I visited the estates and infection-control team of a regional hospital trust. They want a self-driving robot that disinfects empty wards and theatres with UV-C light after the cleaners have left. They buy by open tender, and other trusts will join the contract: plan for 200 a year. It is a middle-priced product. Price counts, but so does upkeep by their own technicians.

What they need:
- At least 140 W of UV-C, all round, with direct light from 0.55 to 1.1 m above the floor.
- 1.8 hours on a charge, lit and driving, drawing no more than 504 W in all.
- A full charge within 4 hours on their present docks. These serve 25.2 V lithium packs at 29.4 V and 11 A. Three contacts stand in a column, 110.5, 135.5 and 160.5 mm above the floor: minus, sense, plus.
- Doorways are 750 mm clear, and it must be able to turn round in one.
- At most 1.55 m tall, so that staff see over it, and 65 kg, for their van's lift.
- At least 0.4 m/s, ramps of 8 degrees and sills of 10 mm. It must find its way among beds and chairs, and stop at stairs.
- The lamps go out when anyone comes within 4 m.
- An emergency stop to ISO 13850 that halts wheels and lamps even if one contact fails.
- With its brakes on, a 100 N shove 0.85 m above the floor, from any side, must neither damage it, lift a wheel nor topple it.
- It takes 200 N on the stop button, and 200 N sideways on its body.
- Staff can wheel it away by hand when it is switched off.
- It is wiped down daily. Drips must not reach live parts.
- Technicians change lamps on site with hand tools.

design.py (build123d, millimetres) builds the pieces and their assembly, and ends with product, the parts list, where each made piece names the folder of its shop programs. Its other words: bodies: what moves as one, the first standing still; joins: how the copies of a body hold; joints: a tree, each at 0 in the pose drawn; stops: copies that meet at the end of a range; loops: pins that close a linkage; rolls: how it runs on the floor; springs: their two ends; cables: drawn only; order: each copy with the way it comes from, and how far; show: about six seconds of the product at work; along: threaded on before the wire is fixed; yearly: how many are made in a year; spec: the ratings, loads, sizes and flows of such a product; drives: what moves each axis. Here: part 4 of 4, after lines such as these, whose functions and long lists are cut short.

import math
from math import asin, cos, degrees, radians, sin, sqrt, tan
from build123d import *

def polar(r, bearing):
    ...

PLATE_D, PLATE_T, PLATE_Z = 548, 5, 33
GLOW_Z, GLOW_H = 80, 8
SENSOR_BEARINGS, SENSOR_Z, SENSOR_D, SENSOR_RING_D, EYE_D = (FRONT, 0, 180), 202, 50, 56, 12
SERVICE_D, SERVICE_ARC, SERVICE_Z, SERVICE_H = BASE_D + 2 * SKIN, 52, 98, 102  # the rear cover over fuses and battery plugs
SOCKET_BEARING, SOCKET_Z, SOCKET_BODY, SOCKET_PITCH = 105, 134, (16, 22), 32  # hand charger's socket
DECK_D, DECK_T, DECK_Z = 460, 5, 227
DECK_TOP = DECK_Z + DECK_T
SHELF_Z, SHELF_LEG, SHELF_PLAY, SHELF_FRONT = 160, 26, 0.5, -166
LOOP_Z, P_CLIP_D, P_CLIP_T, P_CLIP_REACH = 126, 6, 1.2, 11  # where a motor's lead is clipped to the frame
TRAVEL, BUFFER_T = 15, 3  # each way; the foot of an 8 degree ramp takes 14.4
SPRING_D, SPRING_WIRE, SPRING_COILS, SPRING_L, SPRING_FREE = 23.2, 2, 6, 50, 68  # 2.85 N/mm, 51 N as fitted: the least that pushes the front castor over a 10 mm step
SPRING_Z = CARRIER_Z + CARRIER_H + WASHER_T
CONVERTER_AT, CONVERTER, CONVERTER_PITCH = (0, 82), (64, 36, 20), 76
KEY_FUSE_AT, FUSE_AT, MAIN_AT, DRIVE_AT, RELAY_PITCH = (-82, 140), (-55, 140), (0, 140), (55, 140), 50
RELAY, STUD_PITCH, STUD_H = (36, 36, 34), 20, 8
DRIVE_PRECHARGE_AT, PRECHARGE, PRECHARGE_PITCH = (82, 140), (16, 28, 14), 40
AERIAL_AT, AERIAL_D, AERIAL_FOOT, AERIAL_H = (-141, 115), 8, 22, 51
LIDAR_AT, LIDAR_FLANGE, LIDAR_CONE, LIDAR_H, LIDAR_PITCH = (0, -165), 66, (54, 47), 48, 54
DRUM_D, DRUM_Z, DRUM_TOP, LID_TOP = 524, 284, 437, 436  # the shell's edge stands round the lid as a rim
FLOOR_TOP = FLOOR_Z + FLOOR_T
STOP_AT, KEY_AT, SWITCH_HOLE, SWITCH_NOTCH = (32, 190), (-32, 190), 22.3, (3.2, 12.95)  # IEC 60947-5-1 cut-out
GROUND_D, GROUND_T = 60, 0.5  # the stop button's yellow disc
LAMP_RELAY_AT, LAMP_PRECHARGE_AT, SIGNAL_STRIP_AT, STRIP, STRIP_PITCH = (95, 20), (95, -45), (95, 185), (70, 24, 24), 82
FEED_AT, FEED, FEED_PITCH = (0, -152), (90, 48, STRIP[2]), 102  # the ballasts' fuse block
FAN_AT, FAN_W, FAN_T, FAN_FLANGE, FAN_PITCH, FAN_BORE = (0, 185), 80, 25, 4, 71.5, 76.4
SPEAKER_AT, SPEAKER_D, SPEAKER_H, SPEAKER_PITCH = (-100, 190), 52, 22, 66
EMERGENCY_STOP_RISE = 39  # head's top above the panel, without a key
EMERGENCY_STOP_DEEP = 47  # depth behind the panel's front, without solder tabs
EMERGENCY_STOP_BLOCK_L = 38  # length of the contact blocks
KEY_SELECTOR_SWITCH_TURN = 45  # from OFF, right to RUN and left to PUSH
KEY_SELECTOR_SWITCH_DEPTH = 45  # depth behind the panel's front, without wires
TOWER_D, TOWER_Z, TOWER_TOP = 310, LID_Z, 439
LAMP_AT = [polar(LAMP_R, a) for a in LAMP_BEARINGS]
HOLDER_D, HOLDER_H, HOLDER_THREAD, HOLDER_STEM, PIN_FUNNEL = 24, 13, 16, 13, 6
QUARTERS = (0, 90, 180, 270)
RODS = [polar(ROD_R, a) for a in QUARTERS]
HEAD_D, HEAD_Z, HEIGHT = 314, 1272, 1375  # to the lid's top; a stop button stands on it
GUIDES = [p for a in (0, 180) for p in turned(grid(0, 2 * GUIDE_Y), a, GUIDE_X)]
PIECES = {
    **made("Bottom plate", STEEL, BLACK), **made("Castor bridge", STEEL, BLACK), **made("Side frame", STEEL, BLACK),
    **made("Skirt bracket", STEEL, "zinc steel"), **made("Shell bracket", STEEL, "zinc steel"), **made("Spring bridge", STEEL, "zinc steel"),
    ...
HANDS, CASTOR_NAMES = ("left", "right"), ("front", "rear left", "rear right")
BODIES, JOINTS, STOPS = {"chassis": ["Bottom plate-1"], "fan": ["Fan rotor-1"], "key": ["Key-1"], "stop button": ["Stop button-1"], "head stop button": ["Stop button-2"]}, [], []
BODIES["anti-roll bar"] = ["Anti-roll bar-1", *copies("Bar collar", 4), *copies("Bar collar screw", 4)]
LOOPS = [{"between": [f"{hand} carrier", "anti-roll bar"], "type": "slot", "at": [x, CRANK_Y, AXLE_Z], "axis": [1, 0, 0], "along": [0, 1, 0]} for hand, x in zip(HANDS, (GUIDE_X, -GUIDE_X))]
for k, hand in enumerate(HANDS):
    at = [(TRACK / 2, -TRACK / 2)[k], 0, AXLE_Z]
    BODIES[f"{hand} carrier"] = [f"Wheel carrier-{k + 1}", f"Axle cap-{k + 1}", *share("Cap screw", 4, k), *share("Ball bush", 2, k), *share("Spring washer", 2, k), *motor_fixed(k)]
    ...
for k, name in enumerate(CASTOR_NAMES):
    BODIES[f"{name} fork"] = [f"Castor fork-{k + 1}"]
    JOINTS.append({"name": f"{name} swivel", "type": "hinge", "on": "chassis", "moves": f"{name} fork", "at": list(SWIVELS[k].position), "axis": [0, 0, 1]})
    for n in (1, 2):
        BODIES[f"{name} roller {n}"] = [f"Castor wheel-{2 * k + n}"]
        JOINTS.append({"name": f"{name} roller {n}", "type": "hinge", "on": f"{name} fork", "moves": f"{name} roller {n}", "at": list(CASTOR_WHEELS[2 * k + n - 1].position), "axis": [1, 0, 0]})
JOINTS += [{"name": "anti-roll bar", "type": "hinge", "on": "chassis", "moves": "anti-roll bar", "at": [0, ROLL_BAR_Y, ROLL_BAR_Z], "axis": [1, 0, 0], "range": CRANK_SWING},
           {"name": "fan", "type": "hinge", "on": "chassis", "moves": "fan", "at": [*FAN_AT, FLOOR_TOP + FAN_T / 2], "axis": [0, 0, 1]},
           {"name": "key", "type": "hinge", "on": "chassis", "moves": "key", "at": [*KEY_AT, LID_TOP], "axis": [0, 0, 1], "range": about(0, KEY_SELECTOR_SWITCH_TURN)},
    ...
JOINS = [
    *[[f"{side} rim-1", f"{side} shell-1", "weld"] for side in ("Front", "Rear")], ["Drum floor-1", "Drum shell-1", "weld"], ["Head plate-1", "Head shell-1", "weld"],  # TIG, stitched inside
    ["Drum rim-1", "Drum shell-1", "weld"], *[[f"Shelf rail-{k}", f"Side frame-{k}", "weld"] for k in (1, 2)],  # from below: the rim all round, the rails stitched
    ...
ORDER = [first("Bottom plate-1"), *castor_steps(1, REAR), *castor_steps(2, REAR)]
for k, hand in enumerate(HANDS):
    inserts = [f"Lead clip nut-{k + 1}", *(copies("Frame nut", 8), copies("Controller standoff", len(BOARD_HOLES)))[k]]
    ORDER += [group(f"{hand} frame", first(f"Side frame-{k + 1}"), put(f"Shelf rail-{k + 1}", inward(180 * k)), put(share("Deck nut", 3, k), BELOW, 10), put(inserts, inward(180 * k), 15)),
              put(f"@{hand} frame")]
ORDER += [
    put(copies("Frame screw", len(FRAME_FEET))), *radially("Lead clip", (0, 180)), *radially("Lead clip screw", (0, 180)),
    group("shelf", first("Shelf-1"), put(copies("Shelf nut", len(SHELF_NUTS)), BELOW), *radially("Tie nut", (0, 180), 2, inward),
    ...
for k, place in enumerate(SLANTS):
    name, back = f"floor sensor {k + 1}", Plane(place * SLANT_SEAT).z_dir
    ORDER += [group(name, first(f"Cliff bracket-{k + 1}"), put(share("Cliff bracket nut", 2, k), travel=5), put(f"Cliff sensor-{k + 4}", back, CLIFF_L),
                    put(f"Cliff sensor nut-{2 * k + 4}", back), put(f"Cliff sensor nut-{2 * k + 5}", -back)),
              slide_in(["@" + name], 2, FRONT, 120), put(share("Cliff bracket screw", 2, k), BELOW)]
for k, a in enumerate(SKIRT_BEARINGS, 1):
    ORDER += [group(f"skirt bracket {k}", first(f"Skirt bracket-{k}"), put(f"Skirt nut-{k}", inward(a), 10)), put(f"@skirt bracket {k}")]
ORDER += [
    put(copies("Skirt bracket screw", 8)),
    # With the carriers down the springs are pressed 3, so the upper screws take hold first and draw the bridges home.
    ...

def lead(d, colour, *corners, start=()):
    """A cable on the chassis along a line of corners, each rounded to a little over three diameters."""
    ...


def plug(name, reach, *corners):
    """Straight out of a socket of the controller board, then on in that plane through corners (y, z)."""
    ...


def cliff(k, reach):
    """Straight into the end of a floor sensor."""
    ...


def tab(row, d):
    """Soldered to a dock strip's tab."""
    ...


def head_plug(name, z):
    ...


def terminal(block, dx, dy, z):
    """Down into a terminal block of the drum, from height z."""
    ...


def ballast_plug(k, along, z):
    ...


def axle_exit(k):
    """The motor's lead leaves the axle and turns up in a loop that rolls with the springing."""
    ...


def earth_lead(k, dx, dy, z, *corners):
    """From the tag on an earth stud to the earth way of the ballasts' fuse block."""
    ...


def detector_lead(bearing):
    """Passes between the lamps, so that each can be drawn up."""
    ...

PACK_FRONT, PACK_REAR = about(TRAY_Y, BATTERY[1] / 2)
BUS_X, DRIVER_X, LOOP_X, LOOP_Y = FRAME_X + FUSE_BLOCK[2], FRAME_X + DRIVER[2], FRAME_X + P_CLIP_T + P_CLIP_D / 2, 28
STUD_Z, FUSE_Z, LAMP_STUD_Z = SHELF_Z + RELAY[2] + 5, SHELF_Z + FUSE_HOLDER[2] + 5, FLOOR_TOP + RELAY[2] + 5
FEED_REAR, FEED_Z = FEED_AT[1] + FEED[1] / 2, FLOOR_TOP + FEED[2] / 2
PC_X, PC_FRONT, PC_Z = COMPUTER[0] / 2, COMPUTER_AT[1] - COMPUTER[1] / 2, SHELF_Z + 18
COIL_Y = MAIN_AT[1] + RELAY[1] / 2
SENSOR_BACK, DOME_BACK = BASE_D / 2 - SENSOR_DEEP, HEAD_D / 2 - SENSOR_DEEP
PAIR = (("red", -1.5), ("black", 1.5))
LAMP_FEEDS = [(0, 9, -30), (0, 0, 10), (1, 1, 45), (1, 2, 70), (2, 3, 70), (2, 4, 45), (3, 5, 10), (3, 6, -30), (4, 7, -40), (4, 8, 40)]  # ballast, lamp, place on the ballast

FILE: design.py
# Rails
#   25.2 V, 40 A  battery > main fuse > main contactor > fuse block with negative bus; 20 A in use, 23 A near empty
#   25.2 V, 2 A   main fuse > key fuse > controller board > key switch: RUN feeds the main contactor's coil, PUSH both brakes (0.8 A)
#   25.2 V, 20 A  fuse block > drive contactor > motor driver > both hub motors (phases, Hall sensors, encoder and brake in one sheath each)
#   25.2 V, 30 A  fuse block > duct > lamp contactor, with a precharge resistor across it > ballast block (7.5 A a way) > five ballasts, 3.5 A each > ten lamps (four cores each)
#   12 V, 5 A     fuse block > converter > computer > scanner (with its Ethernet) and depth camera (USB); the aerial on a coaxial lead
#   25.2 V, 3 A   fuse block > controller board > drive and lamp coils, the driver's logic and precharge, brake relay, ballast enable, fan, light strip and five floor sensors;
#                 its 5 V, 1 A feeds sonars, head board and detectors
#   29.4 V, 11 A  dock strips (minus, plus) or the rear socket > the battery's charge port; the dock joins the middle strip to minus, which the controller reads
# Watts: lamps 410, lost in the ballasts 35, computer, scanner and camera with their converter 23, light strip 8, traction 8, coils 6, brakes at half voltage 5,
#   fan, floor sensors, driver's logic, relay and boards 9: 504 in all. The lamps go out with a twentieth of the 958 Wh left, after 1.8 h, and the robot drives home.
# Off: the key pulls the main contactor in for three seconds, and the processor holds it from then on. It lets go at 3 % of charge, which leaves over an hour of PUSH;
#   then 0.3 mA flows with the key still at RUN. OFF and RUN again starts the robot.
# Stop buttons, first contacts in series: drive coil, the driver's precharge (diode and 47 ohm to the contactor's load stud) and the ballasts' enable.
# Stop buttons, second contacts in series: the driver's safe-torque-off input, the brake relay and the lamp coil. Either contact alone stops the wheels and puts the lamps out.
# Drive: the processor closes the contactor once the driver reports its link within 1 V of the battery, and never while the mirror contact shows a weld.
# Lamps: the mirror contact and the ballasts' lamps-lit contacts, in series, are read back.
# Brakes: their cores pass the driver's plug to the controller, where diodes join PUSH and, through the brake relay, the driver's outputs, which die with its link.
# The battery's thin lead has the isolated gauge bus and the charger contact, and neither pole; a charger off the dock blocks both channels of the drive.
# Depth camera and floor sensors see low things and drops; the robot backs only off its dock, at 0.05 m/s at most, and else turns on the spot.
# An 18-core from the controller to the drum's signal block serves stop buttons, key, lamp contactor, ballasts, fan, loudspeaker and head board.
# The head's lead has four cores for the upper stop button, whose own lead unplugs from the head board when the lid comes off.
# The lamps strike at some 600 V, so drum floor, tower plate, lid and hatch each have an earth stud; column, rods and head are bonded to the tower plate under masked screw heads and nuts.
CABLES = [
    lead(6, "red", (-55, PACK_REAR, 120), (-55, 205, 120), (-55, 205, FUSE_Z), (-55, 153, FUSE_Z)),
    lead(6, "red", (-55, 127, FUSE_Z), (-55, 104, FUSE_Z), (-10, 104, STUD_Z), (-10, 137, STUD_Z)),
    lead(6, "red", (10, 143, STUD_Z), (10, 205, STUD_Z), (155, 192, 196), (155, 145, 196), (BUS_X, 145, 196)),
    lead(6, "black", (55, PACK_REAR, 106), (55, 195, 106), (155, 190, 106), (155, 110, 106), (BUS_X, 110, 106)),
    lead(4.5, "red", (BUS_X, 150, 175), (146, 150, 175), (146, 190, 175), (65, 190, STUD_Z), (65, 143, STUD_Z)),
    lead(4.5, "red", (45, 137, STUD_Z), (45, 70, STUD_Z), (72, 39, 196), (150, 39, 196), (150, -100, 196), (DRIVER_X, -100, 196)),
    lead(4.5, "black", (BUS_X, 92, 180), (158, 92, 180), (158, -100, 182), (DRIVER_X, -100, 182)),
    lead(6, "black", (LOOP_X, LOOP_Y, LOOP_Z), (LOOP_X, -70, LOOP_Z), (156, -70, LOOP_Z), (156, -112, LOOP_Z), (DRIVER_X, -112, LOOP_Z), start=axle_exit(0)),
    lead(6, "black", (-LOOP_X, LOOP_Y, LOOP_Z), (-LOOP_X, -198, LOOP_Z), (156, -198, LOOP_Z), (156, -150, LOOP_Z), (DRIVER_X, -150, LOOP_Z), start=axle_exit(1)),
    lead(6, "red", (BUS_X, 150, 160), (160, 150, 160), (144, 107, 190), (144, 107, LAMP_STUD_Z), (105, 60, LAMP_STUD_Z), (105, 23, LAMP_STUD_Z)),
    lead(6, "red", (82, 20, LAMP_STUD_Z), (15, 20, LAMP_STUD_Z), (15, -70, FEED_Z), (15, FEED_REAR, FEED_Z)),
    lead(6, "black", (BUS_X, 98, 145), (152, 98, 145), (144, 98, 200), (144, 98, 350), (35, 0, 350), (35, -70, FEED_Z), (35, FEED_REAR, FEED_Z)),
    lead(4, "red", (-58, 130, FUSE_Z), (-79, 130, FUSE_Z)),
    lead(3, "red", *plug("key feed", 26, (205, FUSE_Z)), (-82, 205, FUSE_Z), (-82, 153, FUSE_Z)),
    lead(4, "grey", *plug("supply", 28, (196, 113)), (-60, 186, 113), (140, 186, 113), (175, 150, 145), (BUS_X, 150, 145)),
    lead(4, "grey", (BUS_X, 150, 130), (186, 150, 130), (150, 202, 180), (27, 202, 182), (27, 125, 171), (27, CONVERTER_AT[1] + CONVERTER[1] / 2, 171)),
    lead(4, "grey", (-CONVERTER[0] / 2, CONVERTER_AT[1], 172), (-85, CONVERTER_AT[1], 172), (-85, -75, PC_Z), (-PC_X, -75, PC_Z)),
    lead(5, "blue", (*LIDAR_AT, DECK_TOP), (*LIDAR_AT, 208), (45, -206, 200), (45, -176, PC_Z), (45, PC_FRONT, PC_Z)),
    lead(4, "black", (0, -SENSOR_BACK, SENSOR_Z), (0, -220, SENSOR_Z), (10, -190, PC_Z), (10, PC_FRONT, PC_Z)),
    lead(4, "black", *plug("computer", 32, (89, 188), (-196, 188)), (-20, -196, PC_Z), (-20, PC_FRONT, PC_Z)),
    lead(3, "black", (*AERIAL_AT, DECK_Z - 8), (*AERIAL_AT, 196), (-148, -188, 196), (-45, -188, 188), (-45, PC_FRONT, 188)),
    lead(3, "grey", *plug("left sonar", 22, (20, 215), (-31, 204)), (185, -31, 204), (215, 0, SENSOR_Z), (SENSOR_BACK, 0, SENSOR_Z)),
    lead(3, "grey", *plug("right sonar", 70), (-215, 0, SENSOR_Z), (-SENSOR_BACK, 0, SENSOR_Z)),
    lead(3, "grey", *plug("right cliff", 60, (-160, 177), (-166, 77)), *cliff(3, 12)),
    lead(3, "grey", *plug("left cliff", 60, (-140, 167)), (-130, -205, 96), (100, -205, 96), (150, -192, 77), (150, -166, 77), *cliff(4, 12)),
    lead(3, "grey", *plug("right wheel cliff", 66, (-80, 177)), *cliff(0, 60)),
    lead(3, "grey", *plug("left wheel cliff", 72, (-150, 167)), (-134, -211, 100), (130, -211, 100), *cliff(1, 22)),
    lead(3, "grey", *plug("rear cliff", 24, (200, 90)), *cliff(2, 14)),
    lead(6, "grey", *plug("driver", 28, (20, 215), (-38, 204)), (168, -38, 204), (168, -150, 190), (DRIVER_X, -150, 190)),
    lead(3, "grey", *plug("light", 76), (-232, 80, GLOW_Z + GLOW_H / 2), (-232, 40, GLOW_Z + GLOW_H / 2), (-255, 40, GLOW_Z + GLOW_H / 2)),
    lead(4, "grey", *plug("battery", 26, (198, 130)), (-75, 198, 130), (-75, PACK_REAR, 130)),
    lead(3, "grey", *plug("main coil", 24, (196, 176)), (MAIN_AT[0], 196, 176), (MAIN_AT[0], COIL_Y, 176)),
    lead(4, "grey", *plug("drive coil", 24, (197, 168)), (DRIVE_AT[0], 197, 170), (DRIVE_AT[0], COIL_Y, 170)),
    lead(2, "red", *plug("drive coil", 20, (184, 165)), (82, 184, 166), (82, 166, 186), (82, 149, 186), (82, 149, SHELF_Z + PRECHARGE[2])),
    lead(2, "red", (82, 131, SHELF_Z + PRECHARGE[2]), (82, 131, STUD_Z), (62, 122, STUD_Z), (47, 138, STUD_Z)),
    *[lead(4.5, colour, *tab(row, 4.5), (-40, -185, z), (-40, PACK_FRONT, z)) for colour, row, z in (("black", 0, 108), ("red", 2, 142))],
    lead(3, "yellow", *tab(1, 3), *plug("dock", 60, (-160, 158))[::-1]),
    lead(5, "grey", (*polar(SERVICE_D / 2 - 20, SOCKET_BEARING), SOCKET_Z), (*polar(234, SOCKET_BEARING), SOCKET_Z), (-32, 200, SOCKET_Z), (-32, PACK_REAR, SOCKET_Z)),
    lead(8, "grey", *plug("drum", 50, (33, 204)), (135, 33, 204), (135, 102, 198), (135, 102, 372), *terminal(SIGNAL_STRIP_AT, 26, 0, 372)),
    lead(4, "yellow", (*STOP_AT, LID_TOP + GROUND_T - EMERGENCY_STOP_DEEP), (*STOP_AT, 366), *terminal(SIGNAL_STRIP_AT, 12, 6, 366)),
    lead(4, "grey", (KEY_AT[0] + 10, KEY_AT[1], LID_TOP - KEY_SELECTOR_SWITCH_DEPTH), (KEY_AT[0] + 10, KEY_AT[1], 356), *terminal(SIGNAL_STRIP_AT, 0, 6, 356)),
    lead(3, "grey", (95, LAMP_RELAY_AT[1] + RELAY[1] / 2, 315), (95, 55, 315), (116, 80, 315), (116, 130, 332), *terminal(SIGNAL_STRIP_AT, 12, -6, 332)),
    lead(4, "grey", *terminal(FEED_AT, 14, 18, 362)[::-1], *terminal(SIGNAL_STRIP_AT, 0, -6, 362)),
    *[lead(3, "red", (x, y, FLOOR_TOP + PRECHARGE[2]), (x, y, LAMP_STUD_Z), (stud, 17, LAMP_STUD_Z)) for x, y, stud in ((90, -36, 85), (100, -54, 105))],
    *[lead(1.6, colour, (FAN_W / 2, 184 + dy, 305), (54, 184 + dy, 305), (54, 184 + dy, 328), *terminal(SIGNAL_STRIP_AT, -26, dy - 6, 328)) for colour, dy in PAIR],
    *[lead(1.6, colour, (SPEAKER_AT[0], SPEAKER_AT[1] + dy, FLOOR_TOP + SPEAKER_H), (SPEAKER_AT[0], SPEAKER_AT[1] + dy, 328), *terminal(SIGNAL_STRIP_AT, -26, dy + 6, 328)) for colour, dy in PAIR],
    lead(5, "white", *terminal(SIGNAL_STRIP_AT, -12, -6, 396)[::-1], (0, 0, 396), (0, 0, 1312), *head_plug("base", 1312)),
    lead(4, "yellow", (0, -EMERGENCY_STOP_BLOCK_L / 2, 1345), *head_plug("stop", 1345)),
    *[detector_lead(a) for a in QUARTERS],
    earth_lead(0, -20, 16, 332), earth_lead(1, -10, 16, 365), earth_lead(2, -12, 6, 365), earth_lead(3, -22, 6, 374, (-70, 100), (-70, -120)),
    *[lead(6, "white", *terminal(FEED_AT, dx, dy, z)[::-1], *ballast_plug(k, -70, z))
      for k, (dx, dy, z) in enumerate([(34, 18, 345), (34, 6, 355), (-34, 6, 355), (-34, 18, 345), (0, 6, 342)])],
    *[lead(4.5, "white", *ballast_plug(k, along, 385)[::-1], (*LAMP_AT[n], 385), (*LAMP_AT[n], TOWER_TOP - HOLDER_STEM)) for k, n, along in LAMP_FEEDS],
]

product = {
    "name": "UV-C disinfection robot",
    "yearly": 200,
    "pieces": PIECES,
    "bodies": BODIES,
    "joins": JOINS,
    "joints": JOINTS,
    "stops": STOPS,
    "loops": LOOPS,
    "springs": [{"copy": f"Spring-{k + 1}", "from": [f"{HANDS[k // 2]} carrier", [*at, SPRING_Z]], "to": ["chassis", [*at, SPRING_Z + SPRING_L]]} for k, at in enumerate(GUIDES)],
    "drives": [{"joint": f"{hand} wheel", "by": [f"Motor stator-{k + 1}", f"Motor rotor-{k + 1}"], "rated": 5, "peak": 12, "speed": 370, "brake": True} for k, hand in enumerate(HANDS)],
    "rolls": {"along": [0, -1, 0], "wheels": [[f"{hand} wheel", f"Tyre-{k + 1}"] for k, hand in enumerate(HANDS)]
              + [[f"{name} roller {n}", f"Castor wheel-{2 * k + n}"] for k, name in enumerate(CASTOR_NAMES) for n in (1, 2)]},
    "cables": CABLES,
    "order": ORDER,
    "show": [{"move": {"key": -KEY_SELECTOR_SWITCH_TURN}, "seconds": 0.3}, {"light": True, "seconds": 0.5}, {"move": {"roll": 700, "fan": 1440}, "seconds": 2.4},
             {"move": {"left springing": TRAVEL}, "seconds": 0.5}, {"move": {"left springing": 0}, "seconds": 0.5},
             {"move": {f"{name} swivel": 180 for name in CASTOR_NAMES}, "seconds": 0.8}, {"move": {"roll": 600, "fan": 2160}, "seconds": 1}],
    "spec": {"size": [PLATE_D, PLATE_D, HEIGHT + GROUND_T + EMERGENCY_STOP_RISE], "grams": 55700, "volts": 25.2, "run_hours": 1.8, "watts": 504,
             "loads": [{"on": "Guard rod-4", "newtons": 100, "way": [0, 1, 0], "at": [*RODS[3], (TOWER_TOP + HEAD_Z) / 2]},  # a hard shove; under 10 N wheels it
                       {"on": "Drum lid-1", "newtons": 200, "way": [0, 0, -1], "at": [STOP_AT[0] + GROUND_D / 2, STOP_AT[1], LID_TOP]},  # a palm on the stop button
                       {"on": "Head lid-1", "newtons": 200, "way": [0, 0, -1], "at": [GROUND_D / 2, 0, HEIGHT]},  # and on the upper one
                       {"on": "Drum shell-1", "newtons": 200, "way": [0, 1, 0], "at": [0, -DRUM_D / 2, (DRUM_Z + DRUM_TOP) / 2]}]},
}
